**Kick-off: stone heater pot for massage rooms**

Massage therapists warm basalt stones in hot water before a treatment. Many use kitchen pots, which overheat the stones and can't be trusted unattended. We want a mains-powered stone heater pot: a lidded water bath that stands on a trolley beside the table. We plan on 30,000 a year.

What it has to do:
- Hold at least 5 litres to the brim. Stones and water together weigh up to 12 kg.
- Heat 5 litres of water from 20 to 70 °C within 40 minutes.
- Hold any temperature from 40 to 70 °C, and show both the chosen and the actual temperature.
- Work eight hours a day for five years.
- Let the user take the bath itself to the sink for emptying and washing, without tools. No electrical part may go with it.

Limits:
- It stands in a trolley space 520 mm long, 330 mm deep and 270 mm high, cord not counted.
- Empty, it weighs no more than 5 kg. People will carry it filled, so its handles must bear twice the filled weight without lasting damage.
- Whatever the hand holds to carry it or open it must stay comfortable with the bath at 70 °C.
- Supply is 230 V from an earthed socket, through a CEE 7/7 plug. It must pass IEC 60335-1.
- If it boils dry it must not start a fire, even when one control has stuck.
- The room is humid, and users have oil and water on their hands. Drips and splashes must stay out of the electrics.

Works cost should stay under €35 with packing, tooling apart. That is tight for a product of this size, so please let it steer the choice of materials.

Processes and suppliers are open. I'd like to see the layout, the main sizes and an honest list of what still needs testing.

## Design

**1. What the brief asks in watts and newtons**

Five litres through 50 K takes 5 × 4.19 × 50 = 1,050 kJ. A 500 W heater needs 35 minutes before any loss, which leaves too little of the 40. I take 750 W: 23 minutes before losses, 3.3 A and 71 Ω at 230 V.

Filled, the pot may weigh 12 + 5 = 17 kg. Twice that is 334 N, or 167 N a handle. I design for 177 N.

**2. A pan for the sink, a well for the heat**

A heater fixed to the pan would warm the water best, but would go to the sink with it. So a plain pan drops into a fixed, heated well. The price is a second pressing and an air gap.

The gap must be narrow. It is 1.5 mm between bare walls and 1.2 mm after 0.15 mm of enamel on each. Air then passes about 0.035 / 0.0012 = 29 W/m²K; a 3 mm gap would pass 12. Both walls lean by 5°, so lifting the pan 10 mm opens the gap by 0.9 mm and it doesn't jam.

**3. Oval, and nowhere straight**

With the same walls, depth and pan grips, a round pot using the full 330 mm would hold about 4.7 litres below the lid, with no width to spare. The oval pan has a mean area of 516 cm² and is 10.6 cm deep: 5.5 litres below the lid, 5.8 to the brim. The pot is then 293 mm deep, or 301 mm with the pan's grips.

The outline is four arcs, 106 mm radius at the ends and 239 mm at the sides. A racetrack shape is simpler, but a band pulled round it presses on nothing along the straights, and a loose patch of heater burns out.

**4. Heat from the side**

A hot plate under the floor would face the boards and the plastic base, whose floor is only 31 mm below. It would also heat the place where I want to read the water. I use a mica belt, 840 × 60 mm, round the well. Between its 45 mm cold ends it heats 450 cm²: 750 W / 450 cm² = 1.7 W/cm².

A steel strap holds it, drawn together by two sprung screws. Each spring gives 9 N/mm × 5 mm = 45 N. The strap's 90 N presses with 90 / (60 × 212) = 7 kPa on the sides and 19 kPa on the ends. Rigid screws would slacken as the strap warms; springs follow it, as five years of daily heating demand. Four welded pins stop the belt from working down the taper.

Glass wool, 16 mm thick at the belt's middle, wraps the belt except where the strap's screws stand, with an air space between it and the shell.

**5. Reading the water, and surviving without it**

The pan stands on a 90 mm boss in the well's floor, with a thermistor beneath and foam round it against the base's air. Empty, the pan's ledge hangs 1 mm above the well's flange. Filled, the floor springs down until the ledge rests too, so the boss always touches.

A 135 °C bimetal thermostat and a 172 °C thermal fuse sit at the floor's edge, near the belt and in series with it. If one sticks, the other still opens.

Those two guard against fire, not against hot water. With them alone, a relay that welds shut would bring the bath near boiling until someone pulls the plug, and the water can scald. So a second bimetal thermostat sits on the boss beside the thermistor, also in series with the belt. It opens at 80 ± 3 °C, at least 7 K above the highest setting, and stays open until its button is pressed: a pot with a welded relay needs mending anyway.

**6. Carrying 17 kg by half-millimetre sheet**

The shell is a rolled 0.5 mm strip. At 0.8 mm it would add 0.3 kg and use up most of what is left below 5 kg. Its inward flanges carry the well above and sit on the base below.

A handle's load acts 39 mm out from its screws and is resisted over 10.5 mm of leg: 177 × 39 / 10.5 / 2 = 330 N a screw. Bare 0.5 mm sheet would dish under that. A raised seat stiffens the sheet, and a 1.2 mm plate in its hollow spreads the pull.

Four screws pull the base towards supports under the well, across a 2 mm gap. The base's floor flexes and so clamps the shell, with an estimated 100 N. The only fastener that shows on the wall is the earth screw at the rear.

**7. Wet, oily hands**

The pan's rim reaches 11 mm past the shell and turns down, so drips fall outside. The rim gets as hot as the water, and bare steel would burn fingers. So a silicone grip, 4 mm thick and 90 mm long, is glued over it at the front and at the back; above the handles there is too little room for fingers. Silicone gives off its heat slowly: its thermal effusivity is about 600 J/m²K√s, against 1,100 for skin. A grip at 65 °C thus meets skin of 33 °C at (600 × 65 + 1,100 × 33) / 1,700 = 44 °C. The lid sits on a ledge below the brim, so condensate runs back.

Two displays show chosen and actual temperature together; a single one would need a key press to switch. A film overlay, a nitrile rubber keypad and a clear lens cover the board.

On the power board, the mains terminals and the low-voltage sockets have their places at opposite ends, 71 mm apart. The board is still drawn bare: these parts, the relay and the supply aren't in the model yet.

**8. Materials and processes at 30,000 a year**

- Pan, well and lid: DC01 steel, deep drawn and enamelled. The €35 aim rules out stainless here, and black enamel also radiates heat across the gap far better. Drawing asks for generous radii and no undercuts; the supports are welded on before firing.
- Shell: 430 stainless, cheaper than 304. It is punched flat, rolled and welded at the rear. A drawn shell would need a large tool and waste its floor.
- Handles, knob and feet: compression-moulded phenolic, a poor heat conductor that doesn't soften. It needs draft, and threads in metal.
- Pan grips: moulded silicone rubber, which stands 70 °C for years. They are pushed on from outside, so they need no undercut.
- Base: PBT-GF30 V0. Bezel: flame-retardant polycarbonate. Both are injection moulded with even walls and cored bosses.
- Backing plates, supports, clip and strap: stamped and bent from strip.
- Overlay and lens: die-cut polycarbonate.

**9. Bought in**

Heater belt, glass wool, mica shields, thermistor, thermostats, thermal fuse, displays, switches, cord with plug, strain relief bush, studs and screws.

**10. Building it from the well outwards**

1. Weld supports, studs and pins to the well; enamel it.
2. Wrap the belt round above the pins; fit and tighten the strap.
3. Fit thermistor, fuse and both thermostats below, then the foam.
4. Wrap the wool round, add the panel's mica shield and tie both with glass twine. The bundle must pass the shell's flange.
5. Assemble the panel; screw it and the handles to the shell; fit cord and earth.
6. Slide the shell up over the well; connect the earth link.
7. Fit feet, power board and its shield to the base. Thread the mains leads through the base's loops, connect, and screw the base on.
8. Test earth, insulation and power. Glue the grips to the pan; add the pan, and the lid with its knob.

**11. Check against the brief**

- 5 litres: met, 5.8 to the brim.
- 70 °C within 40 minutes: to be tested; I estimate 27.
- Holding 40 to 70 °C: to be tested. The power board's parts are still to be drawn and the controller's firmware to be written. It must keep the boss below 77 °C, or the bath's thermostat may trip.
- Both temperatures shown: the displays are there; they too wait for the firmware.
- Eight hours a day for five years: to be tested. I expect the belt at about 310 °C, and 350 °C with little water. How often the relay switches in up to 8 × 365 × 5 = 14,600 hours must be worked out before it is chosen.
- Bath to the sink: to be tested while it is hot. The pan lifts out with nothing electrical attached, and I expect 44 °C where the skin first meets its grips. Whether they stay comfortable all the way to the sink, and whether the glue survives daily washing, must be tried. Beside the grips the rim is as hot as the water. Lifting the pan out hot also bares the well, whose wall beside the belt gets far hotter than the water: how hot it still is then must be measured, and users must be warned.
- Trolley space: met, 471 × 301 × 239 mm in 520 × 330 × 270 mm.
- 5 kg: not shown yet. The pieces add up to about 4.5 kg, of which 0.3 kg is enamel, but that sum lacks the power board's parts and the sheet's tolerance in thickness. Both must be added before release. Thinner sheet is the only large saving left.
- Twice the filled weight: to be tested. I estimate less than 100 MPa in shell and backing plates.
- Comfortable handles and knob: to be tested.
- 230 V and CEE 7/7: met. IEC 60335-1: to be tested.
- Boiling dry: to be tested, with each cut-out bridged in turn.
- Hot water with the relay stuck: to be tested. The boss may lag behind the water, and the hot belt goes on heating for a while after the bath's thermostat opens.
- Drips and splashes: to be tested.
- €35: not costed. Pieces, assembly and packing must be priced before tools are ordered. Enamelled plain steel, 430 stainless and the rolled shell serve it.

One point stays open. Once the bath's thermostat has tripped, a workshop must take off the base to press its button, and heating an empty pan, or the well without its pan, may trip it too. Either the firmware must notice this and switch off first, or the button needs a way through the base; whether a workshop reset would do is a question for you. One trade-off remains: the tapered well leaves 24 to 29 mm between belt and shell, more than the wool needs, so the shell is larger than insulation alone would ask.

design.py (build123d, millimetres) builds the pieces and their assembly, and ends with product, the parts list, where each made piece names the folder of its shop programs. Its other words: bodies: what moves as one, the first standing still; joins: how the copies of a body hold; joints: a tree, each at 0 in the pose drawn; loose: taken away before the rest moves; flexible: thin and springy; cables: drawn only; order: each copy with the way it comes from, and how far; show: about six seconds of the product at work; in_place: wound, tied or threaded where it sits; carries: the load of its use; yearly: how many are made in a year; spec: the ratings, loads, sizes and flows of such a product. Part 1 of 2:

FILE: design.py
from math import asin, atan2, cos, degrees, radians, sin, tan

from build123d import *


# The oval is four arcs. An inset is measured inward from the shell's outside.
LENGTH, WIDTH, END_R = 378, 270, 106
END_X = LENGTH / 2 - END_R
SIDE_Y = (END_X**2 - (WIDTH / 2 - END_R) ** 2) / (WIDTH - 2 * END_R)
SIDE_R = WIDTH / 2 + SIDE_Y
END_ANGLE = degrees(atan2(SIDE_Y, END_X))  # half of an end arc
VOLTS, WATTS = 230, 750
DRAFT, ROOT_R = 1, 0.7  # of the mouldings
M4_HOLE, SMALL_HOLE, SMALL_PILOT, SMALL_L, SMALL_BOSS = 4.5, 3.4, 2.45, 8, 6
NUT_W, NUT_T, WASHER_T, RING_T, RING_L, CLINCH_HOLE = 7, 3.2, 0.8, 0.8, 15, 5.4  # M4 hardware
INSERT_D, INSERT_L, INSERT_THREAD_L = 6, 12, 10  # blind M4 insert
EARTH_STUD_L, FLANGE_D, FLANGE_H = 8, 5.5, 0.8  # ISO 13918 M4 weld stud
STUD_D, STUD_L, SMALL_WASHER_T = 3, 6, 0.4  # M3 weld studs without a flange: what they hold lies on the well itself
CORD_D, LEAD_D, PLUG_D, PLUG_L = 6.5, 2.4, 36.5, 40  # 3 x 0.75 cord and CEE 7/7 plug

# Feet and base
FOOT_D, FOOT_H, FOOT_X, FOOT_Y = 18, 18, 146, 59
FOOT_BORE, FOOT_FLOOR, FOOT_BOSS, FOOT_PILOT, FOOT_PILOT_L = 10, 5, 9, 3.55, 12
BASE_H, BASE_INSET, BASE_R = 15.5, 2, 7
BASE_T, RIB_T, PAD_H, BOARD_POST_H, SHIELD_POST_H = 2.5, 1.5, 5.5, 8, 27.5
DRAW_GAP = 2  # the screws spring the base's floor up through this gap, and so clamp the shell with 100 N
GUIDE_H, GUIDE_INSET, GUIDE_ANGLES, SHELL_PLAY = 8, 13, {"end": (-35, 0, 35), "side": (-20, 0, 20)}, 0.8
LOOP_W, LOOP_H, LOOP_T, LOOP_X, LOOP_YS = 11, 4, 2, -52, (92, 35, -18)  # the mains leads are threaded through three loops
VENT_L, VENT_W, VENT_PITCH, VENT_ROWS = 24, 3, 9, [(15, 50, 11), (0, -104, 7)]

# Shell, with a seat pressed out under each handle
SHELL_H, EDGE_R = 125.5, 1.5
SEAT_H, SEAT_W, SEAT_RAMP, SEAT_ANGLE, SEAT_RUN_OUT = 1.5, 34, 3, 29, 5
SHELL_T, EDGE_W, CUTOUT_W, CUTOUT_R = 0.5, 6, 68.6, 3.3
REAR_Z, GRIP_ANGLE, EARTH_ANGLE = 50, -10, 10
GRIP_HOLE, GRIP_FLATS, GRIP_GROOVE = 12.7, 11.7, 1.6  # double-D mounting of a 5P-4 strain relief bush
CORD_PLATE_L, CORD_PLATE_W, CORD_PLATE_T = 40, 26, 1

# Well, pan and lid. A wall is a line of (inset, height, radius), from the middle to the rim.
TAPER = 5  # of well and pan, so the pan comes free as it rises
SLOPE = tan(radians(TAPER))
WELL_T, WELL_INSET, WELL_DEPTH = 0.6, 23, 107
WELL_WALL = [(55, -WELL_DEPTH), (WELL_INSET + SLOPE * WELL_DEPTH, -WELL_DEPTH, 10), (WELL_INSET, 0, 3),
             (-SHELL_PLAY, 0, 2), (-SHELL_PLAY, -4)]
# The pan stands on a boss of the well's floor, over the thermistor; filled, it springs that floor down until its rim rests too
BOSS_D, BOSS_H, BOSS_RAMP, RIM_LIFT = 90, 1.8, 8, 1
PAN_T, PAN_INSET, PAN_DEPTH = 0.8, 25, WELL_DEPTH + RIM_LIFT - BOSS_H
RIM_H, RIM_OVERHANG, RIM_DROP = 5.5, 10.5, 3.5
PAN_CURL_R, CURL_ANGLE = 2, 190  # the rim is curled under, to rest in the grips
PAN_WALL = [(55, -PAN_DEPTH), (PAN_INSET + SLOPE * PAN_DEPTH, -PAN_DEPTH, 8), (PAN_INSET, 0, 3.5), (18, 0, 3.5), (15, RIM_H, 3),
            (-3, RIM_H, 10), (-RIM_OVERHANG, 1 - RIM_DROP, PAN_CURL_R), (-RIM_OVERHANG, -RIM_DROP)]
# The grips lie on top of the rim and under its curl, with 0.1 for glue between
PAN_GRIP_T, PAN_GRIP_ANGLE, PAN_GRIP_LOW = 4, 21, -RIM_DROP - PAN_CURL_R - PAN_T
PAN_GRIP_INSIDE = [(12, RIM_H + PAN_T), (-3.5, RIM_H + PAN_T, 10.8), (-11.4, -2.1, 2.8), (-11.4, PAN_GRIP_LOW, 2.8), (-5.5, PAN_GRIP_LOW)]
PAN_GRIP_OUTSIDE = [(12, RIM_H + PAN_T + PAN_GRIP_T), (-5.2, RIM_H + PAN_T + PAN_GRIP_T, 14.8), (-11.4 - PAN_GRIP_T, -0.5, 6.8),
                    (-11.4 - PAN_GRIP_T, PAN_GRIP_LOW - PAN_GRIP_T, 6.8), (-5.5, PAN_GRIP_LOW - PAN_GRIP_T)]
LID_INSET, LID_H, SHOULDER_R, DOME_R_LONG, DOME_R_CROSS = 28.5, 48.5, 9, 620, 260
LID_T, LID_FLAT, LID_EDGE, LID_CURL_R = 0.6, 0.3, 20.8, 1.2
LID_WALL = [(LID_INSET + LID_T, 8), (LID_INSET + LID_T, 3.2, 3), (LID_EDGE, 3.2, LID_CURL_R), (LID_EDGE, LID_CURL_R + LID_T)]

# Knob and handles
KNOB_D, KNOB_H, CAP_H, STEM_FOOT_D, STEM_TOP_D = 49, 29.5, 13, 15, 18
HANDLE_Z, HANDLE_REACH, HANDLE_W, GRIP_W, LEG_W, HANDLE_R = 123, 47, 90, 24, 15, 5
HANDLE_TOP = [(-12, 10.5), (11, 10, 25), (36, 17.5, 40), (50, 18)]  # side view: out from the shell's end, up, radius
HANDLE_BOTTOM = [(-12, -10.5), (10, -10.5, 10), (18, -3, 10), (50, 7.5)]
LEG_ANGLE, LEG_WEB, LEG_HOLE_L = 19, 4, 10
PLATE_L, PLATE_W, PLATE_T = 106, SEAT_W - 1, 1.2  # it lies in the seat's hollow

# Panel, about its own middle; z = 0 is the face of its board
PANEL_Y, PANEL_Z = -129.5, 89
BEZEL_W, BEZEL_H, BEZEL_R, BEZEL_DEPTH, FRAME_W, FACE_Z = 83, 100, 10, 10, 3.5, 9.2
BEZEL_T, OVERLAY_T, INLAY_W, LENS_H, LENS_T, KEYPAD_H, KEYPAD_T = 2, 0.3, 66, 21.5, 0.5, 17.5, 1
OVERLAY_W, OVERLAY_H, OVERLAY_R, EMBOSS = 71, 87, 6, 0.7
WINDOW_W, WINDOW_H, WINDOW_R, WINDOW_X, WINDOW_Y, LAMP_D = 24.5, 18.5, 2, 19, 26.5, 6
KEY_Y, KEYS = 6.5, [(-19.5, 13.5, 10.5), (0, 14.5, 14.5), (19.5, 13.5, 10.5)]  # minus, on/off, plus: x, width, height
SWITCH_H, STEM_H, KEY_GAP, KEY_TRAVEL, LAMP_Z = 3.5, 8.5, 0.2, 0.25, 3  # 6 x 6 tactile switch
BEZEL_SCREWS = [(x, y) for x in (-24, 24) for y in (-42, 42)]
BEZEL_BOSS, BEZEL_RIB_T, BEZEL_RIB_Z, CUTOUT_PLAY = 7, 1.2, 1, 0.3
RETAINER_L, RETAINER_W, RETAINER_T, TIP_L, TIP_ANGLE, TIP_FREE = 82, 10, 0.5, 6, 20, 10  # leaf springs, 13 N a tip

# Boards
BOARD_T, BOARD_R, DISPLAY_BOARD_W, DISPLAY_BOARD_H, DISPLAY_BOARD_Y = 1.6, 2, 64, 68, 2.5
DISPLAY_SCREWS = [(-22, 14), (22, 14), (-27, -27), (27, -27)]
POWER_BOARD_W, POWER_BOARD_H, POWER_BOARD_AT = 84, 56, (10, -50)
POWER_SCREWS = [(x, y) for x in (-37.5, 37.5) for y in (-23.5, 23.5)]
SHIELD_W, SHIELD_H, MICA_T = 62, 78, 0.5  # it leaves the terminals and sockets open
SHIELD_SCREWS = [(x, y) for x in (-25, 25) for y in (-33.5, 33.5)]
MAINS_PADS = {"live": (-35, 12), "neutral": (-35, 4.5), "return": (-35, -4.5), "heater": (-35, -12)}
SUPPLY_PADS = [(36, y) for y in (-2, 0, 2, 4)]
SENSOR_PADS = [(36, y) for y in (11, 13)]
LINK_PADS = [(x, -24.5) for x in (8, 10, 12, 14)]

# Heater and what hangs on the well
BELT_Z, BELT_W, BELT_T, BELT_GAP, TERMINAL_XS, TERMINAL_L = 95, 60, 1.5, 14, (-60, -75), 10  # three riveted plies of mica
STOP_ANGLE, STOP_L = 30, 4  # four pins under the belt keep it from working down the taper
STRAP_T, LUG_GAP, LUG_H, LUG_R, LUG_HOLE_H, LUG_PITCH = 0.6, 8, 11, 1.5, 6.5, 30
SPRING_D, SPRING_WIRE, SPRING_COILS, SPRING_FREE, SPRING_L = 7.5, 1.2, 8, 22, 17  # 45 N each, so the hot strap stays tight
WOOL_Z, WOOL_H, WOOL_INSET, WOOL_GAP, PANEL_SHIELD_W = 104.5, 100, 10.5, 54, 100
TWINE_D, TWINE_PITCH = 1, 90
SUPPORT_T, SUPPORT_W, SUPPORT_SPAN, SUPPORT_L = 1.2, 22, 20, 50
SUPPORTS = [(x, y) for x in (-88, 88) for y in (-37, 37)]
FUSE_D, FUSE_L, CLIP_T, CLIP_W, CLIP_REACH, CLIP_PINCH, CLIP_LIFT = 5, 24, 0.3, 10, 16, 0.2, 5
THERMOSTAT_PITCH, BRACKET_L, BRACKET_T, BRACKET_HOLE, TAB_H, TAB_REACH = 24, 31, 0.5, 3.7, 10, 16  # KSD301, with its flat bracket
THERMOSTAT_AT, FUSE_AT = (-12, 85), (30, 83)  # at the floor's edge, next to the belt
SENSOR_AT, BATH_AT, EARTH_AT, LAGGING_D, LAGGING_T = (18, 12), (-17, 24), (-40, 64), 40, 10  # the first two share the boss

# Places that follow from the sizes
SHELL_Z = FOOT_H + BASE_H
WELL_Z = SHELL_Z + SHELL_H
FLOOR_Z = WELL_Z - WELL_DEPTH
PAN_Z = WELL_Z + WELL_T + RIM_LIFT
LID_Z = PAN_Z + PAN_T
KNOB_Z = LID_Z + LID_H
SUPPORT_Z = FOOT_H + PAD_H + DRAW_GAP
BELT_INSET = WELL_INSET + SLOPE * (WELL_Z - BELT_Z)
STRAP_INSET = BELT_INSET - BELT_T
LUG_HOLES = [(STRAP_INSET - SLOPE * z - WIDTH / 2 - LUG_HOLE_H, z) for z in (-LUG_PITCH / 2, LUG_PITCH / 2)]
HEEL_X = LUG_GAP / 2 + STRAP_T + LUG_R
SEAT_R = END_R + SEAT_H
FEET = [(x, y) for x in (-FOOT_X, FOOT_X) for y in (-FOOT_Y, FOOT_Y)]
ENDS = [Rot(0, 0, turn) * Pos(LENGTH / 2, 0, HANDLE_Z) for turn in (180, 0)]
LEGS = [Pos(-END_R, 0) * Rot(0, 0, a) * Pos(SEAT_R, 0) * Rot(0, 90, 0) for a in (-LEG_ANGLE, LEG_ANGLE)]  # screws, square to the shell
WINDOWS = [(-WINDOW_X, WINDOW_Y), (WINDOW_X, WINDOW_Y)]
CUTOUT_H = 2 * (BEZEL_SCREWS[-1][1] + CUTOUT_PLAY) + BEZEL_BOSS  # the bezel's bosses and ribs fill it
TIP_X, TIP_H, TIP_R = RETAINER_L / 2 - TIP_L, TIP_L * tan(radians(TIP_ANGLE)), 4 * RETAINER_T
RETAINER_LINE = [(-RETAINER_L / 2, TIP_H), (-TIP_X, 0, TIP_R), (TIP_X, 0, TIP_R), (RETAINER_L / 2, TIP_H)]
RETAINER_Z = PANEL_Y - SIDE_Y + ((SIDE_R - SHELL_T) ** 2 - (RETAINER_L / 2) ** 2) ** 0.5 - TIP_H
HOLLOW_Z = STEM_H + KEY_GAP - FACE_Z + KEYPAD_T - EMBOSS
SUPPORT_H = FLOOR_Z - SUPPORT_Z
SUPPORT_LINE = [(-SUPPORT_L / 2, SUPPORT_H), (-SUPPORT_SPAN / 2, SUPPORT_H, 2 * SUPPORT_T), (-SUPPORT_SPAN / 2, SUPPORT_T, SUPPORT_T),
                (SUPPORT_SPAN / 2, SUPPORT_T, SUPPORT_T), (SUPPORT_SPAN / 2, SUPPORT_H, 2 * SUPPORT_T), (SUPPORT_L / 2, SUPPORT_H)]
CLIP_H, JAW = FUSE_D + CLIP_T, (FUSE_D - CLIP_PINCH) / 2 + CLIP_T
JAW_Z = CLIP_T + (CLIP_REACH - JAW - CLIP_W / 2) * tan(radians(CLIP_LIFT))  # the fuse lifts the clip's arm
CLIP_LINE = [(-CLIP_W / 2, CLIP_T), (CLIP_W / 2, CLIP_T, 6 * CLIP_T), (CLIP_REACH - JAW, JAW_Z, 4 * CLIP_T),
             (CLIP_REACH - JAW, CLIP_H, 2.4), (CLIP_REACH + JAW, CLIP_H, 2.4), (CLIP_REACH + JAW, JAW_Z)]


def oval(inset):
    """The shell's outline, moved inward."""
    x = END_X + (END_R - inset) * cos(radians(END_ANGLE))
    y = (END_R - inset) * sin(radians(END_ANGLE))
    with BuildSketch() as plan:
        with BuildLine():
            for side in (1, -1):
                ThreePointArc((side * x, -y), (side * (LENGTH / 2 - inset), 0), (side * x, y))
                ThreePointArc((-x, side * y), (0, side * (WIDTH / 2 - inset)), (x, side * y))
        make_face()
    return plan.sketch


def sheet_section(line, thickness, curl=0):
    """Bent sheet, with the metal on the right of a line of (x, y, radius); its end may be curled to that inside radius."""
    with BuildSketch() as section:
        with BuildLine():
            FilletPolyline(*[p[:2] for p in line], radius=[p[2] for p in line[1:-1]])
            if curl:
                JernArc(line[-1], (0, -1), curl, CURL_ANGLE)
            offset(amount=thickness, side=Side.RIGHT)
        make_face()
    return section.sketch


def drawn(wall, thickness, curl=0, floor=True):
    """A wall carried round the four arcs of the oval."""
    arcs = [((END_X, 0), END_R, -END_ANGLE, 2 * END_ANGLE), ((0, -SIDE_Y), SIDE_R, END_ANGLE, 180 - 2 * END_ANGLE)]
    with BuildPart() as pressing:
        for turn in (0, 180):
            for centre, radius, start, angle in arcs:
                hub = Rot(0, 0, turn) * Pos(centre) * Rot(0, 0, start)
                with BuildSketch(Plane(hub * Pos(radius, 0) * Rot(90, 180, 0))):
                    add(sheet_section(wall, thickness, curl))
                revolve(axis=Axis(hub.position, (0, 0, 1)), revolution_arc=angle)
        if floor:
            with BuildSketch(Plane.XY.offset(wall[0][1])):
                add(oval(wall[0][0]))
            extrude(amount=thickness)
    return pressing.part


def band(inset, thickness, height):
    """An upright oval band inside the inset."""
    with BuildPart() as ring:
        with BuildSketch():
            add(oval(inset))
            add(oval(inset + thickness), mode=Mode.SUBTRACT)
        extrude(amount=height / 2, both=True)
    return ring.part


def tapered(inset, height):
    """An oval body that leans like the well's wall, with that inset at half its height."""
    with BuildPart() as body:
        with BuildSketch(-Plane.XY.offset(height / 2)):
            add(oval(inset - SLOPE * height / 2))
        extrude(amount=height, taper=TAPER)
    return body.part


def at_end(angle):
    """A place on the oval's right end, its x pointing inward."""
    return Pos(END_X, 0) * Rot(0, 0, 180 + angle) * Pos(-END_R, 0)


def at_side(angle):
    """A place on the oval's back, its x pointing inward."""
    return Pos(0, -SIDE_Y) * Rot(0, 0, angle - 90) * Pos(-SIDE_R, 0)


def at_rear(angle, z=REAR_Z):
    """A place on the back of the shell, its z pointing outward."""
    return Pos(0, -SIDE_Y, z) * Rot(0, 0, angle) * Pos(0, SIDE_R) * Rot(-90, 0, 0)


UP = (Align.CENTER, Align.CENTER, Align.MIN)
DOWN = (Align.CENTER, Align.CENTER, Align.MAX)
FORWARD = (Align.CENTER, Align.MAX, Align.CENTER)


def core_pin(d, length):
    """The room of a moulded blind hole that rises from z = 0, with draft about its mean diameter."""
    spread = length / 2 * tan(radians(0.6 * DRAFT))
    return Solid.make_cone(d / 2 + spread, d / 2 - spread, length)


def roots(moulding, z):
    """The edges where bosses and ribs stand on the floor at that height."""
    floor = moulding.faces().filter_by_position(Axis.Z, z - 0.01, z + 0.01).sort_by(SortBy.AREA)[-1]
    return floor.inner_wires().edges()


def make_well():
    top, foot = BOSS_D / 2, BOSS_D / 2 + BOSS_RAMP
    boss = [(0, BOSS_H), (top, BOSS_H, 10), (foot, 0, 10), (foot + 3, 0)]
    with BuildPart() as well:
        add(drawn(WELL_WALL, WELL_T))
        Hole(boss[-1][0])
        with BuildSketch(Plane.XZ), Locations((0, WELL_T - WELL_DEPTH)):
            add(sheet_section(boss, WELL_T))
        revolve(axis=Axis.Z)
    return well.part


def make_pan():
    return drawn(PAN_WALL, PAN_T, PAN_CURL_R)


def make_pan_grip():
    """A channel that is pushed over the pan's rim from outside, drawn at the back."""
    hub = Pos(0, -SIDE_Y) * Rot(0, 0, 90 - PAN_GRIP_ANGLE / 2)
    with BuildPart() as grip:
        with BuildSketch(Plane(hub * Pos(SIDE_R, 0) * Rot(90, 180, 0))):
            with BuildLine():
                inside, outside = side_view(PAN_GRIP_INSIDE), side_view(PAN_GRIP_OUTSIDE)
                Line(inside @ 0, outside @ 0)
                Line(inside @ 1, outside @ 1)
            make_face()
        revolve(axis=Axis(hub.position, (0, 0, 1)), revolution_arc=PAN_GRIP_ANGLE)
    return grip.part


def lid_dome(depth):
    """What lies inside the lid's dome and skirt, so deep under their outside."""
    top, cross_r = LID_H + LID_FLAT - depth, DOME_R_CROSS - depth
    axis = Axis((0, 0, LID_H + LID_FLAT - DOME_R_LONG), (0, 1, 0))
    with BuildPart() as dome:
        with BuildSketch(Plane.XY.offset(LID_WALL[0][1])):
            add(oval(LID_INSET + depth))
        extrude(amount=LID_H)
        with BuildSketch(Plane(Pos(axis.position) * Rot(0, -20, 0) * Pos(-axis.position) * Plane.YZ.location)):
            with BuildLine():
                arc = CenterArc((0, top - cross_r), cross_r, 40, 100)
                Line(arc @ 0, arc @ 1)
            make_face()
        revolve(axis=axis, revolution_arc=40, mode=Mode.INTERSECT)
        fillet(dome.faces().sort_by(Axis.Z)[-1].edges(), SHOULDER_R - depth)
        split(bisect_by=Plane.XY.offset(LID_H - depth), keep=Keep.BOTTOM)  # seat of the knob
    return dome.part


def make_lid(rim=LID_WALL, curl=LID_CURL_R, pierced=True):
    with BuildPart() as lid:
        add(lid_dome(0))
        add(lid_dome(LID_T), mode=Mode.SUBTRACT)
        add(drawn(rim, LID_T, curl, floor=False))
        if pierced:
            Hole(M4_HOLE / 2)
    return lid.part


def make_knob():
    neck = KNOB_H - CAP_H
    with BuildPart() as knob:
        with BuildSketch(Plane.XZ):
            with BuildLine():
                under = FilletPolyline((STEM_FOOT_D / 2, 0), (STEM_TOP_D / 2, neck), (KNOB_D / 2 - 0.3, neck),
                                       (KNOB_D / 2, neck + CAP_H / 2), radius=[1.5, 5])
                over = FilletPolyline(under @ 1, (KNOB_D / 2 - 0.3, KNOB_H - 1.5), (KNOB_D / 4, KNOB_H), (0, KNOB_H), radius=[5, 100])
                Polyline(over @ 1, (0, INSERT_L), (INSERT_D / 2, INSERT_L), (INSERT_D / 2, 0), under @ 0)
            make_face()
        revolve(axis=Axis.Z)
    return knob.part


def side_view(line):
    return FilletPolyline(*[p[:2] for p in line], radius=[p[2] for p in line[1:-1]])


def nut_pockets():
    with BuildPart() as pockets:  # up into a handle's legs; they keep ISO 4032 M4 nuts from turning
        with BuildSketch(*[leg * Pos(-0.6 * NUT_W, 0, LEG_WEB + NUT_T / 2 + 0.1) * Rot(0, 90, 0) for leg in LEGS]):
            RectangleRounded(NUT_T + 0.15, NUT_W + 0.15, 0.5)
        extrude(amount=20, taper=-0.6 * DRAFT)
    return pockets.part

def make_handle(drilled=True):
    with BuildPart() as handle:
        with BuildSketch(Plane((-20, 0, -12))):
            SlotOverall(2 * (HANDLE_REACH + 20), HANDLE_W)
            RectangleRounded(2 * (HANDLE_REACH + 20 - GRIP_W), HANDLE_W - 2 * LEG_W, 20, mode=Mode.SUBTRACT)
        extrude(amount=32, taper=DRAFT)
        with BuildSketch(Plane.XZ):
            with BuildLine():
                top, bottom = side_view(HANDLE_TOP), side_view(HANDLE_BOTTOM)
                Line(top @ 0, bottom @ 0)
                Line(top @ 1, bottom @ 1)
            make_face()
        extrude(amount=HANDLE_W, both=True, mode=Mode.INTERSECT)
        crowns = handle.faces().filter_by(lambda face: abs(face.normal_at().Z) > 0.5)
        flanks = (handle.faces() - crowns).filter_by_position(Axis.X, HANDLE_TOP[0][0] + 1, HANDLE_REACH)
        fillet([edge for edge in crowns.edges() if edge in flanks.edges()], HANDLE_R)
        with Locations((-END_R, 0)):  # the legs lie on the shell's seat
            Cylinder(SEAT_R, SHELL_H, mode=Mode.SUBTRACT)
        add(nut_pockets(), mode=Mode.SUBTRACT)
        if drilled:  # for the screws
            with Locations(*LEGS):
                Hole(M4_HOLE / 2, LEG_HOLE_L)
                with Locations((0, 0, LEG_HOLE_L)):
                    Cone(M4_HOLE / 2, 0, 0.3 * M4_HOLE, align=UP, mode=Mode.SUBTRACT)
    return handle.part


def double_d(play=0):
    """The section that keeps the cord grip from turning, through the shell and the cord plate."""
    with BuildPart() as neck:
        with BuildSketch():
            Circle((GRIP_HOLE - play) / 2)
            Rectangle(2 * GRIP_HOLE, GRIP_FLATS - play, mode=Mode.INTERSECT)
        extrude(amount=-GRIP_GROOVE)
    return neck.part


def handle_seat(depth):
    """What lies inside a handle's seat, so deep under its outside, about the axis of the shell's end."""
    radius = END_R - depth
    corners = [Vector(radius - SEAT_H, 0).rotate(Axis.Z, side * (SEAT_ANGLE + 2 * SEAT_RUN_OUT)) for side in (1, -1)]
    with BuildPart() as seat:
        with BuildSketch():
            with BuildLine():
                crown = CenterArc((0, 0), radius + SEAT_H, -SEAT_ANGLE, 2 * SEAT_ANGLE)
                Polyline(crown @ 1, *corners, crown @ 0)
            make_face()
        extrude(amount=SEAT_W, both=True)
        with BuildSketch(Plane.XZ):
            ramp = [(radius + 2 * SEAT_H, SEAT_W / 2 - SEAT_RAMP), (radius - SEAT_H, SEAT_W / 2 + 2 * SEAT_RAMP), (0, SEAT_W / 2 + 2 * SEAT_RAMP)]
            Polygon(*[(r, -z) for r, z in ramp[::-1]], *ramp, align=None)
        revolve(axis=Axis.Z, mode=Mode.INTERSECT)
    return seat.part


def shell_body(depth):
    """What lies inside the shell, so deep under its outside."""
    with BuildPart() as body:
        with BuildSketch(Plane.XY.offset(depth)):
            add(oval(depth))
        extrude(amount=SHELL_H - 2 * depth)
        fillet(body.edges().filter_by(Plane.XY), EDGE_R - depth)
        with Locations((0, 0, HANDLE_Z - SHELL_Z)), PolarLocations(END_X, 2):
            add(handle_seat(depth))
    return body.part


def shell_holes():
    with BuildPart() as holes:
        with BuildSketch(Plane.XZ), Locations((0, PANEL_Z - SHELL_Z)):
            RectangleRounded(CUTOUT_W, CUTOUT_H, CUTOUT_R)
        extrude(amount=WIDTH)
        with Locations((0, 0, -SHELL_Z)):
            with Locations(at_rear(EARTH_ANGLE), *[end * leg for end in ENDS for leg in LEGS]):
                Cylinder(M4_HOLE / 2, 6)
            with Locations(at_rear(GRIP_ANGLE)):
                add(double_d())
    return holes.part

def make_shell():
    """One strip, rolled and butt welded at the rear. Both edges are flanged inward: they stiffen it, and bear on base and well."""
    with BuildPart() as shell:
        add(shell_body(0))
        add(shell_body(SHELL_T), mode=Mode.SUBTRACT)
        with BuildSketch():
            add(oval(EDGE_W))
        extrude(amount=SHELL_H, mode=Mode.SUBTRACT)
        add(shell_holes(), mode=Mode.SUBTRACT)
    return shell.part


def base_body(depth):
    """What lies inside the base's tray, so deep under its outside."""
    with BuildPart() as body:
        with BuildSketch(Plane.XY.offset(BASE_H)):
            add(oval(BASE_INSET + depth))
        extrude(amount=depth - BASE_H, taper=2 * DRAFT)
        fillet(body.edges().group_by(Axis.Z)[0], BASE_R - depth)
    return body.part


def base_cores():
    """What is cored from the base's underside: blind holes for the feet's screws and in the tall posts, and the eyes of the loops."""
    with BuildPart() as eyes:
        with BuildSketch(), Locations(*[(LOOP_X, y) for y in LOOP_YS]):
            Rectangle(LOOP_W, LOOP_T + 2.2)
        extrude(amount=BASE_T + LOOP_H, taper=3)
    return [*[Pos(at) * core_pin(FOOT_PILOT, FOOT_PILOT_L) for at in FEET],
            *[Pos(POWER_BOARD_AT) * Pos(at) * core_pin(FOOT_PILOT, BASE_H - 1) for at in SHIELD_SCREWS], *eyes.solids()]


def shell_guide():
    """A rib inside the base's wall; its sloping top leads the shell's flange home."""
    wall, edge, top = BASE_INSET + BASE_T / 2, EDGE_W + SHELL_PLAY, BASE_H + GUIDE_H
    with BuildPart() as guide:
        with BuildSketch():
            Rectangle(3 * GUIDE_INSET, RIB_T + 0.4)
        extrude(amount=top, taper=0.6 * DRAFT)
        with BuildSketch(Plane.XZ):
            Polygon((BASE_R, 2), (GUIDE_INSET, 2), (GUIDE_INSET - 1, top), (GUIDE_INSET - 2.5, top), (edge + 0.1, BASE_H + 2),
                    (edge, BASE_H - 1), (wall, BASE_H - 1), (wall, BASE_R), align=None)
        extrude(amount=RIB_T, both=True, mode=Mode.INTERSECT)
    return guide.part


def make_base():
    floor = Plane.XY.offset(BASE_T)
    with BuildPart() as base:
        add(base_body(0))
        add(base_body(BASE_T), mode=Mode.SUBTRACT)
        with BuildSketch(floor):  # ribs from the feet along the floor
            for (x, y), pad in zip(FEET, SUPPORTS):
                SlotCenterPoint(((x + pad[0]) / 2, (y + pad[1]) / 2), pad, RIB_T)
                SlotCenterPoint((pad[0], 0), pad, RIB_T)
        extrude(amount=PAD_H - BASE_T - 0.5, taper=DRAFT)
        with Locations(floor), Locations(*FEET):
            Cone(FOOT_BOSS / 2 + 0.2, FOOT_BOSS / 2, FOOT_PILOT_L, align=UP)
        with Locations(floor), Locations(*SUPPORTS):
            Cone(5.2, 5, PAD_H - BASE_T, align=UP)
            Hole(2.5)
        for height, places in ((BOARD_POST_H, POWER_SCREWS), (SHIELD_POST_H, SHIELD_SCREWS)):
            top = Plane((*POWER_BOARD_AT, height))
            with BuildSketch(top), Locations(*places):
                Circle(SMALL_BOSS / 2)
            extrude(amount=BASE_T - height, taper=-DRAFT)
            with Locations(top), Locations(*places):
                add(core_pin(SMALL_PILOT, min(height - 1, SMALL_L + 1)), rotation=(180, 0, 0), mode=Mode.SUBTRACT)
        with BuildSketch(floor), Locations(*[(LOOP_X, y) for y in LOOP_YS]):
            SlotOverall(LOOP_W + 2 * LOOP_T, LOOP_T)
        extrude(amount=LOOP_H + LOOP_T, taper=DRAFT)
        fillet(roots(base, BASE_T), ROOT_R)
        with PolarLocations(0, 2), Locations(*map(at_end, GUIDE_ANGLES["end"]), *map(at_side, GUIDE_ANGLES["side"])):
            add(shell_guide())
        add(base_cores(), mode=Mode.SUBTRACT)
        with BuildSketch(floor):
            for x, y, count in VENT_ROWS:
                with Locations((x, y)), GridLocations(VENT_PITCH, 0, count, 1):
                    SlotOverall(VENT_L, VENT_W, rotation=90)
        extrude(amount=-BASE_T, taper=3, mode=Mode.SUBTRACT)
    return base.part


def make_foot():
    with BuildPart() as foot:
        with BuildSketch(Plane.XY.offset(FOOT_H)):
            Circle(FOOT_D / 2)
        extrude(amount=-FOOT_H, taper=2 * DRAFT)
        fillet(foot.edges().sort_by(Axis.Z)[0], 1.5)
        Cone(FOOT_BORE / 2 + 0.3, FOOT_BORE / 2, FOOT_H - FOOT_FLOOR, align=UP, mode=Mode.SUBTRACT)
        Hole(M4_HOLE / 2)
    return foot.part


def bezel_body():
    """The bezel's outside, before it is cored out and fitted to the shell."""
    with BuildPart() as body:
        with BuildSketch():
            RectangleRounded(BEZEL_W + 0.5, BEZEL_H + 0.5, BEZEL_R)
        extrude(amount=BEZEL_DEPTH, taper=2 * DRAFT)
        fillet(body.edges().group_by(Axis.Z)[-1], 1.5)
        with BuildSketch(Plane.XY.offset(BEZEL_DEPTH)):
            RectangleRounded(BEZEL_W - 2 * FRAME_W, BEZEL_H - 2 * FRAME_W, BEZEL_R - 2.5)
        extrude(amount=FACE_Z - BEZEL_DEPTH, taper=30, mode=Mode.SUBTRACT)
        for y, height, depth in ((WINDOW_Y, LENS_H, LENS_T), (KEY_Y, KEYPAD_H, KEYPAD_T)):  # recesses
            with BuildSketch(Plane((0, y, FACE_Z))):
                Rectangle(INLAY_W + 1, height + 1)
            extrude(amount=-depth, mode=Mode.SUBTRACT)
    return body.part


def make_bezel():
    inside = FACE_Z - BEZEL_T
    with BuildPart() as bezel:
        add(bezel_body())
        with BuildSketch():
            RectangleRounded(BEZEL_W + 0.5 - 2 * BEZEL_T, BEZEL_H + 0.5 - 2 * BEZEL_T, BEZEL_R - BEZEL_T)
        extrude(amount=inside, taper=2 * DRAFT, mode=Mode.SUBTRACT)
        fillet(bezel.edges(Select.LAST).group_by(Axis.Z)[-1], 0.8)
        with Locations((0, 0, PANEL_Y - SIDE_Y)):  # the skirt lies on the shell
            Cylinder(SIDE_R, 2 * BEZEL_H, rotation=(90, 0, 0), mode=Mode.SUBTRACT)
        with BuildSketch(-Plane.XY.offset(inside)), Locations(*[(0, y) for _, y in BEZEL_SCREWS[:2]]):
            SlotOverall(CUTOUT_W - 2 * CUTOUT_PLAY, BEZEL_RIB_T)  # braces the bosses against the retainer
        extrude(amount=inside - BEZEL_RIB_Z, taper=0.6 * DRAFT)
        for z, boss, places in ((RETAINER_Z, BEZEL_BOSS, BEZEL_SCREWS), (0, SMALL_BOSS, DISPLAY_SCREWS)):
            with Locations((0, 0, z)), Locations(*places):
                Cone(boss / 2, boss / 2 + 0.15, inside - z, align=UP)
                add(core_pin(SMALL_PILOT, inside - z + 0.2), mode=Mode.SUBTRACT)
        fillet(roots(bezel, inside), ROOT_R)
        with BuildSketch(Plane.XY.offset(inside)):
            with Locations(*WINDOWS):
                RectangleRounded(WINDOW_W - 1.5, WINDOW_H - 1.5, 1)
            with Locations((0, WINDOW_Y)):
                Circle(1.8)
            for x, width, height in KEYS:
                with Locations((x, KEY_Y)):
                    Ellipse(width / 2 - 1.5, height / 2 - 1.5)
        extrude(amount=BEZEL_T, taper=3, mode=Mode.SUBTRACT)
    return bezel.part


def key_pillows():
    with BuildPart() as pillows:
        for x, width, height in KEYS:
            for rise, inset in ((0, 0.3), (EMBOSS, 1.8)):
                with BuildSketch(Plane((x, 0, rise))):
                    Ellipse(width / 2 - inset, height / 2 - inset)
            loft()
    return pillows.part


def make_keypad():
    """Three soft domes stand through the overlay, and seal the switches under them."""
    with BuildPart() as keypad:
        add(flat(INLAY_W, KEYPAD_H, 1, KEYPAD_T))
        with Locations((0, 0, KEYPAD_T)):
            add(key_pillows())
        with Locations((0, 0, HOLLOW_Z)):
            add(key_pillows(), mode=Mode.SUBTRACT)
    return keypad.part


def make_lens():
    return flat(INLAY_W, LENS_H, WINDOW_R, LENS_T)


def make_overlay():
    with BuildPart() as overlay:
        with BuildSketch():
            RectangleRounded(OVERLAY_W, OVERLAY_H, OVERLAY_R)
            with Locations(*WINDOWS):
                RectangleRounded(WINDOW_W, WINDOW_H, WINDOW_R, mode=Mode.SUBTRACT)
            with Locations((0, WINDOW_Y)):
                Circle(LAMP_D / 2, mode=Mode.SUBTRACT)
            for x, width, height in KEYS:
                with Locations((x, KEY_Y)):
                    Ellipse(width / 2, height / 2, mode=Mode.SUBTRACT)
        extrude(amount=OVERLAY_T)
    return overlay.part


def flat(width, height, radius, thickness, holes=(), d=SMALL_HOLE, middle=(0, 0)):
    with BuildPart() as plate:
        with BuildSketch():
            with Locations(middle):
                RectangleRounded(width, height, radius)
            for place in holes:
                with Locations(place):
                    Circle(d / 2, mode=Mode.SUBTRACT)
        extrude(amount=thickness)
    return plate.part


def lining(shell_r, length, width, thickness):
    """A plate that lies inside the shell, about a point of the shell's outside; x points outward."""
    radius = shell_r - SHELL_T - thickness / 2
    angle = degrees(length / radius)
    with BuildPart() as plate:
        with BuildSketch():
            with BuildLine():
                CenterArc((-shell_r, 0), radius, -angle / 2, angle)
            trace(line_width=thickness)
        extrude(amount=width / 2, both=True)
    return plate.part


def make_backing_plate():
    with BuildPart() as plate:
        with Locations((SEAT_H, 0)):
            add(lining(SEAT_R, PLATE_L, PLATE_W, PLATE_T))
        with Locations(*LEGS):
            Hole(M4_HOLE / 2, 4)
    return plate.part


def make_cord_plate():
    with BuildPart() as plate:
        add(lining(SIDE_R, CORD_PLATE_L, CORD_PLATE_W, CORD_PLATE_T))
        with Locations(Plane.YZ):
            add(double_d(), mode=Mode.SUBTRACT)
    return plate.part


def make_bezel_retainer():
    with BuildPart() as retainer:
        with BuildSketch(Plane.XZ):
            add(sheet_section(RETAINER_LINE, RETAINER_T))
        extrude(amount=RETAINER_W / 2, both=True)
        with Locations(*[(x, 0) for x, _ in BEZEL_SCREWS[::2]]):
            Hole(SMALL_HOLE / 2)
    return retainer.part


def make_display_board():
    return flat(DISPLAY_BOARD_W, DISPLAY_BOARD_H, BOARD_R, BOARD_T, DISPLAY_SCREWS, 3.2, (0, DISPLAY_BOARD_Y))


def make_power_board():
    return flat(POWER_BOARD_W, POWER_BOARD_H, BOARD_R, BOARD_T, POWER_SCREWS, 3.2)


def make_support():
    with BuildPart() as support:
        with BuildSketch(Plane.XZ):
            add(sheet_section(SUPPORT_LINE, SUPPORT_T))
        extrude(amount=SUPPORT_W / 2, both=True)
        Hole(CLINCH_HOLE / 2)
    return support.part


def make_clip():
    with BuildPart() as clip:
        with BuildSketch(Plane.XZ):
            add(sheet_section(CLIP_LINE, CLIP_T))
        extrude(amount=CLIP_W / 2, both=True)
        Hole(SMALL_HOLE / 2)
    return clip.part


def strap_plan(inset):
    """The strap with its two lugs, round an oval of that inset."""
    hub, reach = Vector(0, SIDE_Y), SIDE_R - inset + LUG_R + STRAP_T
    angle = degrees(asin(HEEL_X / reach))
    bend = hub + Vector(0, -reach).rotate(Axis.Z, angle)
    with BuildSketch() as plan:
        add(oval(inset - STRAP_T))
        add(oval(inset), mode=Mode.SUBTRACT)
        Polygon(hub, (-bend.X, bend.Y), bend, align=None, mode=Mode.SUBTRACT)
        with BuildLine():
            arc = CenterArc(bend, LUG_R + STRAP_T, 90 + angle, 90 - angle)
            Line(arc @ 1, (LUG_GAP / 2, inset - WIDTH / 2 - LUG_H))
            offset(amount=STRAP_T, side=Side.LEFT)
        mirror(make_face(), Plane.YZ)
    return plan.sketch


def make_band_clamp():
    with BuildPart() as clamp:
        for z in (-BELT_W / 2, BELT_W / 2):
            with BuildSketch(Plane.XY.offset(z)):
                add(strap_plan(STRAP_INSET - SLOPE * z))
        loft(ruled=True)
        with Locations(Plane.YZ), Locations(*LUG_HOLES):
            Hole(M4_HOLE / 2, LUG_GAP)
    return clamp.part


def make_clamp_spring():
    return turned((SPRING_D, 0, SPRING_L), bore=SPRING_D - 2 * SPRING_WIRE)


# Bought parts


def make_insulation():
    """The twine draws it in, so that it passes the shell's flange."""
    with BuildPart() as wool:
        with BuildSketch():
            add(oval(WOOL_INSET))
        extrude(amount=WOOL_H / 2, both=True)
        with Locations((0, 0, BELT_Z - WOOL_Z)):
            add(tapered(STRAP_INSET - STRAP_T, 2 * WOOL_H), mode=Mode.SUBTRACT)
        with Locations((0, 0, -WOOL_Z)), Locations(*BELT_STOPS):  # they dent it
            Box(2 * WOOL_H, STUD_D + 1, 2 * STOP_L + 1, mode=Mode.SUBTRACT)
        Box(WOOL_GAP, WIDTH, WOOL_H, align=FORWARD, mode=Mode.SUBTRACT)  # room for the clamp's screws
        add(make_panel_shield(), mode=Mode.SUBTRACT)
    return wool.part


def make_sensor_lagging():
    with BuildPart() as lagging:
        Cylinder(LAGGING_D / 2, LAGGING_T, align=UP)
        Cylinder(4, STUD_L, align=UP, mode=Mode.SUBTRACT)  # nut and thermistor dent it
        Box(LAGGING_D, 4, 3, align=(Align.MIN, Align.CENTER, Align.MIN), mode=Mode.SUBTRACT)
    return lagging.part


def make_panel_shield():
    with BuildPart() as shield:
        add(band(WOOL_INSET, MICA_T, WOOL_H))
        Box(PANEL_SHIELD_W, WIDTH, WOOL_H, align=FORWARD, mode=Mode.INTERSECT)
    return shield.part


def make_board_shield():
    return flat(SHIELD_W, SHIELD_H, 4, MICA_T, SHIELD_SCREWS)


def make_twine():
    with BuildPart() as twine:
        path = oval(WOOL_INSET - TWINE_D / 2).wire()
        with BuildSketch(path ^ 0):
            Circle(TWINE_D / 2)
        sweep(path=path)
    return twine.part


def make_heater_belt():
    """Its cold ends lie behind the panel, and carry the strap up to the lugs."""
    with BuildPart() as belt:
        Box(LENGTH, WIDTH, BELT_W)
        Box(BELT_GAP, WIDTH, BELT_W, align=FORWARD, mode=Mode.SUBTRACT)
        with Locations(*[(x, WIDTH / 4, -TERMINAL_L) for x in TERMINAL_XS]):  # sleeved terminals
            Box(8, WIDTH / 2, BELT_W)
        add(tapered(STRAP_INSET, 2 * BELT_W), mode=Mode.INTERSECT)
        add(tapered(BELT_INSET, 2 * BELT_W), mode=Mode.SUBTRACT)
    return belt.part


def turned(*steps, bore=0):
    """A round part from steps of (diameter, from z, to z)."""
    with BuildPart() as part:
        for d, low, high in steps:
            with Locations((0, 0, low)):
                Cylinder(d / 2, high - low, align=UP)
        if bore:
            Hole(bore / 2)
    return part.part


def make_screw(d, length, head_d, head_h, pointed=False):
    with BuildPart() as screw:
        add(turned((d, -length, 0), (head_d, 0, head_h)))
        fillet(screw.edges().sort_by(Axis.Z)[-1], head_h / 2)
        if pointed:
            chamfer(screw.edges().sort_by(Axis.Z)[0], 0.4 * d, 0.8 * d, reference=screw.faces().sort_by(Axis.Z)[0])
        with Locations((0, 0, head_h)), PolarLocations(0, 2, angular_range=180):
            Box(d, d / 5, head_h / 2, align=DOWN, mode=Mode.SUBTRACT)
    return screw.part


def make_nut(d=4, width=NUT_W, height=NUT_T):
    with BuildPart() as nut:
        with BuildSketch():
            RegularPolygon(width / 2, 6, major_radius=False)
        extrude(amount=height)
        Hole(d / 2)
    return nut.part

def make_knob_insert(bore=4):
    with BuildPart() as insert:
        Cylinder(INSERT_D / 2, INSERT_L, align=UP)
        Cylinder(bore / 2, INSERT_THREAD_L, align=UP, mode=Mode.SUBTRACT)
    return insert.part


def make_ring_terminal(d=8, bore=4.3):
    with BuildPart() as ring:
        add(turned((d, 0, RING_T), bore=bore))
        with Locations((6, 0)):
            Box(6, 3.5, RING_T, align=UP)
        with Locations((RING_L - 3.5, 0)):
            Box(7, 3.5, 3, align=UP)
    return ring.part


def make_thermostat(reset=False):
    with BuildPart() as thermostat:
        add(flat(BRACKET_L, 8, 3, BRACKET_T, [(-THERMOSTAT_PITCH / 2, 0), (THERMOSTAT_PITCH / 2, 0)], BRACKET_HOLE))
        Cylinder(8, TAB_H + 1, align=UP)
        if reset:  # its button
            Cylinder(2, TAB_H + 4, align=UP)
        with Locations((0, 0, TAB_H)):
            Box(6.3, 2 * TAB_REACH, 0.8)  # 6.3 x 0.8 push-on tabs
    return thermostat.part


def make_display():
    with BuildPart() as display:
        Box(20.2, 16, 7, align=UP)
        with BuildSketch(Plane.XY.offset(7)), GridLocations(10.16, 0, 2, 1):
            with GridLocations(0, 4.6, 1, 3):
                SlotOverall(3.8, 1)
            with GridLocations(4.8, 4.6, 2, 2):
                SlotOverall(3.8, 1, rotation=90)
        extrude(amount=-0.3, mode=Mode.SUBTRACT)
    return display.part


def make_key_switch():
    with BuildPart() as switch:
        Box(6, 6, SWITCH_H, align=UP)
        with Locations((0, 0, SWITCH_H)):
            Hole(1.8, 2.5 + KEY_TRAVEL)
    return switch.part


def make_lamp():
    with BuildPart() as lamp:
        add(turned((3, -LAMP_Z, 0), (3.8, 0, 1), (3, 1, 5.2)))
        fillet(lamp.edges().sort_by(Axis.Z)[-1], 1.4)
    return lamp.part


def make_cord_grip():
    with BuildPart() as grip:
        Cylinder(GRIP_HOLE / 2 + 1, 4, align=UP)
        add(double_d(0.1))
        with Locations((0, 0, -GRIP_GROOVE)):
            Cone(GRIP_FLATS / 2 - 0.5, GRIP_HOLE / 2, 5, align=DOWN)
        Hole(CORD_D / 2)
    return grip.part


def make_plug():
    with BuildPart() as plug:
        add(turned((PLUG_D, 0, 18), (11, -PLUG_L, 0)))
        Cone(9, 16, 24, align=DOWN)
        with Locations((-9.5, 0, 18), (9.5, 0, 18)):  # CEE 7/7 pins; the plug's earth contacts aren't drawn
            Cylinder(2.4, 19, align=UP)
    return plug.part


PANEL = Pos(0, PANEL_Y, PANEL_Z) * Rot(90, 0, 0)
POWER = Pos(*POWER_BOARD_AT, FOOT_H + BOARD_POST_H)
OVER = Rot(180, 0, 0)
SENSOR, BATH = (Pos(*at, FLOOR_Z + BOSS_H) * OVER for at in (SENSOR_AT, BATH_AT))
FUSE, THERMOSTAT = (Pos(*at, FLOOR_Z) * OVER for at in (FUSE_AT, THERMOSTAT_AT))
WELL_EARTH = Pos(*EARTH_AT, FLOOR_Z) * Rot(0, 0, 90) * OVER
SHELL_EARTH = at_rear(EARTH_ANGLE) * Pos(0, 0, -SHELL_T - 0.04) * OVER

# The cord's earth has the first nut on the shell's screw to itself; a link runs from under the second nut to the well's stud
RINGS = [SHELL_EARTH * Pos(0, 0, WASHER_T), SHELL_EARTH * Pos(0, 0, WASHER_T + RING_T + NUT_T) * Rot(0, 0, 180),
         WELL_EARTH * Pos(0, 0, FLANGE_H + WASHER_T)]
UNDER_BELT = Pos(BELT_INSET + SLOPE * BELT_W / 2, 0, BELT_Z - BELT_W / 2) * Rot(0, -90 - TAPER, 0) * Pos(-STUD_D / 2, 0)
BELT_STOPS = [Rot(0, 0, turn) * at_side(angle) * UNDER_BELT for turn in (0, 180) for angle in (-STOP_ANGLE, STOP_ANGLE)]
LUGS = [Pos(0, y, BELT_Z + z) * Rot(0, 90, 0) for y, z in LUG_HOLES]
LUG_FACE = LUG_GAP / 2 + STRAP_T
GRIP = at_rear(GRIP_ANGLE)
PLUG = Pos(110, 290, PLUG_D / 2) * Rot(-90, 0, 0)

if __name__ == "__main__":
    legs = [end * leg for end in ENDS for leg in LEGS]
    clipped = FUSE * Rot(0, 0, -90) * Pos(-CLIP_REACH, 0)
    studs = [SENSOR, clipped, *[place * Pos(x, 0) for place in (THERMOSTAT, BATH) for x in (-THERMOSTAT_PITCH / 2, THERMOSTAT_PITCH / 2)]]
    locks = [stud * Pos(0, 0, t) for stud, t in zip(studs, [RING_T, CLIP_T, BRACKET_T, BRACKET_T, BRACKET_T, BRACKET_T])]
    on_rings = [place * Pos(0, 0, RING_T) for place in RINGS]
    keys = [PANEL * Pos(x, KEY_Y) for x, _, _ in KEYS]
    under_lid = Pos(0, 0, KNOB_Z - LID_T) * OVER
    under_base = [Pos(*at, FOOT_H) * OVER for at in SUPPORTS]
    on_washer = Pos(0, 0, WASHER_T)

    foot, handle, plate, support, pan_grip = make_foot(), make_handle(), make_backing_plate(), make_support(), make_pan_grip()
    retainer, spring, pin = make_bezel_retainer(), make_clamp_spring(), turned((STUD_D, 0, STOP_L))
    screw, long_screw, clamp_screw = (make_screw(4, length, 8, 3.1) for length in (10, 12, 40))
    small_screw, foot_screw = make_screw(2.9, 8, 5.5, 2.4, True), make_screw(4.2, 16, 8, 3.5, True)
    nut, ring, twine, display, switch = make_nut(), make_ring_terminal(), make_twine(), make_display(), make_key_switch()
    washer, lock_washer = turned((9, 0, WASHER_T), bore=4.3), turned((8, 0, WASHER_T), bore=4.3)
    weld_stud, small_nut, small_washer = turned((STUD_D, 0, STUD_L)), make_nut(STUD_D, 5.5, 2.4), turned((6, 0, SMALL_WASHER_T), bore=3.2)
    earth_stud, clinch_nut = turned((4, 0, EARTH_STUD_L), (FLANGE_D, 0, FLANGE_H)), turned((CLINCH_HOLE, -0.9, 0), (7.9, 0, 2), bore=4)
    stem, thermal_fuse = turned((3.5, SWITCH_H - 2.5, STEM_H)), turned((FUSE_D, -7, 7), (2.5, -FUSE_L / 2, FUSE_L / 2))

    assembly = Compound(children=[
        Pos(0, 0, SHELL_Z) * make_shell(),  # Shell-1
        Pos(0, 0, FOOT_H) * make_base(),  # Base-1
        Pos(0, 0, WELL_Z) * make_well(),  # Well-1
        Pos(0, 0, PAN_Z) * make_pan(),  # Pan-1
        *[Pos(0, 0, PAN_Z) * Rot(0, 0, turn) * pan_grip for turn in (180, 0)],  # Pan grip
        Pos(0, 0, LID_Z) * make_lid(),  # Lid-1
        Pos(0, 0, KNOB_Z) * make_knob(),  # Knob-1
        *[end * handle for end in ENDS],  # Handle
        *[end * plate for end in ENDS],  # Backing plate
        *[Pos(at) * foot for at in FEET],  # Foot
        *[Pos(*at, SUPPORT_Z) * support for at in SUPPORTS],  # Well support
        Pos(0, 0, BELT_Z) * make_heater_belt(),  # Heater belt-1
        Pos(0, 0, BELT_Z) * make_band_clamp(),  # Band clamp-1
        *[lug * Pos(0, 0, LUG_FACE) * spring for lug in LUGS],  # Clamp spring
        Pos(0, 0, WOOL_Z) * make_insulation(),  # Insulation-1
        Pos(0, 0, WOOL_Z) * make_panel_shield(),  # Panel shield-1
        *[Pos(0, 0, WOOL_Z + z) * twine for z in (-TWINE_PITCH / 2, TWINE_PITCH / 2)],  # Binding twine
        SENSOR * make_ring_terminal(7, 3.2),  # Thermistor-1
        SENSOR * make_sensor_lagging(),  # Sensor lagging-1
        FUSE * Pos(0, 0, FUSE_D / 2) * Rot(0, 90, 0) * thermal_fuse,  # Thermal fuse-1
        THERMOSTAT * make_thermostat(),  # Limit thermostat-1
        BATH * make_thermostat(True),  # Bath thermostat-1
        clipped * make_clip(),  # Clip-1
        PANEL * make_bezel(),  # Bezel-1
        PANEL * Pos(0, 0, FACE_Z) * make_overlay(),  # Overlay-1
        PANEL * Pos(0, KEY_Y, FACE_Z - KEYPAD_T) * make_keypad(),  # Keypad-1
        PANEL * Pos(0, WINDOW_Y, FACE_Z - LENS_T) * make_lens(),  # Lens-1
        *[PANEL * Pos(0, y, RETAINER_Z) * retainer for _, y in BEZEL_SCREWS[:2]],  # Bezel retainer
        PANEL * Pos(0, 0, -BOARD_T) * make_display_board(),  # Display board-1
        *[PANEL * Pos(at) * display for at in WINDOWS],  # LED display
        PANEL * Pos(0, WINDOW_Y, LAMP_Z) * make_lamp(),  # Indicator LED-1
        *[key * switch for key in keys],  # Key switch
        *[key * stem for key in keys],  # Key stem
        POWER * make_power_board(),  # Power board-1
        Pos(*POWER_BOARD_AT, FOOT_H + SHIELD_POST_H) * make_board_shield(),  # Board shield-1
        GRIP * Plane.YZ.location.inverse() * make_cord_plate(),  # Cord plate-1
        GRIP * make_cord_grip(),  # Cord grip-1
        PLUG * make_plug(),  # Mains plug-1
        *[place * ring for place in RINGS],  # Earth terminal
        Pos(0, 0, KNOB_Z) * make_knob_insert(),  # Knob insert-1
        *[Pos(*at, SUPPORT_Z + SUPPORT_T) * clinch_nut for at in SUPPORTS],  # Clinch nut
        *[place * weld_stud for place in studs],  # Weld stud
        *[place * pin for place in BELT_STOPS],  # Belt stop
        WELL_EARTH * earth_stud,  # Earth stud-1
        at_rear(EARTH_ANGLE) * long_screw,  # Earth screw-1
        *[leg * OVER * Pos(0, 0, SHELL_T + PLATE_T + 0.07) * screw for leg in legs],  # Handle screw, thread lock
        *[place * on_washer * long_screw for place in under_base],  # Base screw, thread lock
        under_lid * on_washer * screw,  # Knob screw, thread lock-1
        *[place * washer for place in [*under_base, under_lid]],  # Washer
        *[lug * Pos(0, 0, LUG_FACE + SPRING_L) * clamp_screw for lug in LUGS],  # Clamp screw
        *[place * small_washer for place in locks],  # Small toothed washer
        *[place * Pos(0, 0, SMALL_WASHER_T) * small_nut for place in locks],  # Small nut
        *[place * lock_washer for place in (SHELL_EARTH, on_rings[1], WELL_EARTH * Pos(0, 0, FLANGE_H), on_rings[2])],  # Toothed washer
        *[place * nut for place in (on_rings[0], on_rings[1] * on_washer, on_rings[2] * on_washer)],  # Nut
        *[lug * OVER * Pos(0, 0, LUG_FACE + z) * nut for z in (0, NUT_T) for lug in LUGS],  # Nut
        *[leg * Pos(0, 0, LEG_WEB) * nut for leg in legs],  # Nut
        *[Pos(*at, FOOT_H - FOOT_FLOOR) * OVER * foot_screw for at in FEET],  # Foot screw
        *[PANEL * Pos(*at, -BOARD_T) * OVER * small_screw for at in DISPLAY_SCREWS],  # Small screw
        *[PANEL * Pos(*at, RETAINER_Z - RETAINER_T) * OVER * small_screw for at in BEZEL_SCREWS],  # Small screw
        *[POWER * Pos(*at, BOARD_T) * small_screw for at in POWER_SCREWS],  # Small screw
        *[POWER * Pos(*at, SHIELD_POST_H - BOARD_POST_H + MICA_T) * small_screw for at in SHIELD_SCREWS],  # Small screw
    ])


def copies(name, first, last):
    return [f"{name}-{n}" for n in range(first, last + 1)]


def put(names, way, travel=30):
    return {"put": [names] if isinstance(names, str) else names, "from": list(way), "travel": travel}


def spot(place, *point):
    return list((place * Pos(*point)).position)


def wire(finish, d, *points):
    return {"d": d, "finish": finish, "through": [["frame", list(p)] for p in points]}


def to_socket(x, y):
    """A lead's way under the panel shield and over the lower retainer, into the socket of the display board."""
    return [(x, -122, 46), spot(PANEL, x, y - 12, -3), spot(PANEL, x, y - 9, 1), spot(PANEL, x, y - 4, 2.5)]


def to_terminal(name):
    """A mains lead's way through the base's loops, into its screw terminal on the power board."""
    (u, v), z = MAINS_PADS[name], FOOT_H + BASE_T + LOOP_H / 2
    x = LOOP_X + LEAD_D * (1.5 - list(MAINS_PADS).index(name))
    return [*[(x, y, z) for y in (LOOP_YS[0] + 8, *LOOP_YS, LOOP_YS[-1] - 8)], *[spot(POWER, u - reach, v, BOARD_T + 4) for reach in (14, 2)]]


def belt_terminal(x):
    z = BELT_Z - BELT_W / 2 - TERMINAL_L
    radius = SIDE_R - WELL_INSET - SLOPE * (WELL_Z - z) + BELT_T / 2
    return x, (radius**2 - x**2) ** 0.5 - SIDE_Y, z


def thread(male, d, pitch, end, start=0):
    return {"male": male, "d": d, "pitch": pitch, "from": [0, 0, start], "to": [0, 0, end]}


def made(name, material, finish, **more):
    return {name: {"folder": name.lower().replace(" ", "_"), "material": material, "finish": finish, **more}}


ABOVE, BELOW, FRONT, BACK, LEFT, RIGHT = (0, 0, 1), (0, 0, -1), (0, -1, 0), (0, 1, 0), (-1, 0, 0), (1, 0, 0)
EARTH_WAY = Plane(at_rear(EARTH_ANGLE)).z_dir
LEG_WAYS = [-Plane(end * leg).z_dir for end in ENDS for leg in LEGS]
CORD_END = spot(GRIP, 0, 0, -14)
CORD_LOOP = [(60, 208), (15, 260), (45, 330), (130, 350), (210, 320), (235, 250), (195, 185), (125, 172)]
KEY_NAMES = ["minus key", "power key", "plus key"]
SWITCH = {"bought": "tactile switch 6 x 6 x 8.5, 2.6 N, 0.25 travel", "material": "PA6", "finish": "black plastic", "grams": 0.2}

product = {
    "name": "Massage stone heater",
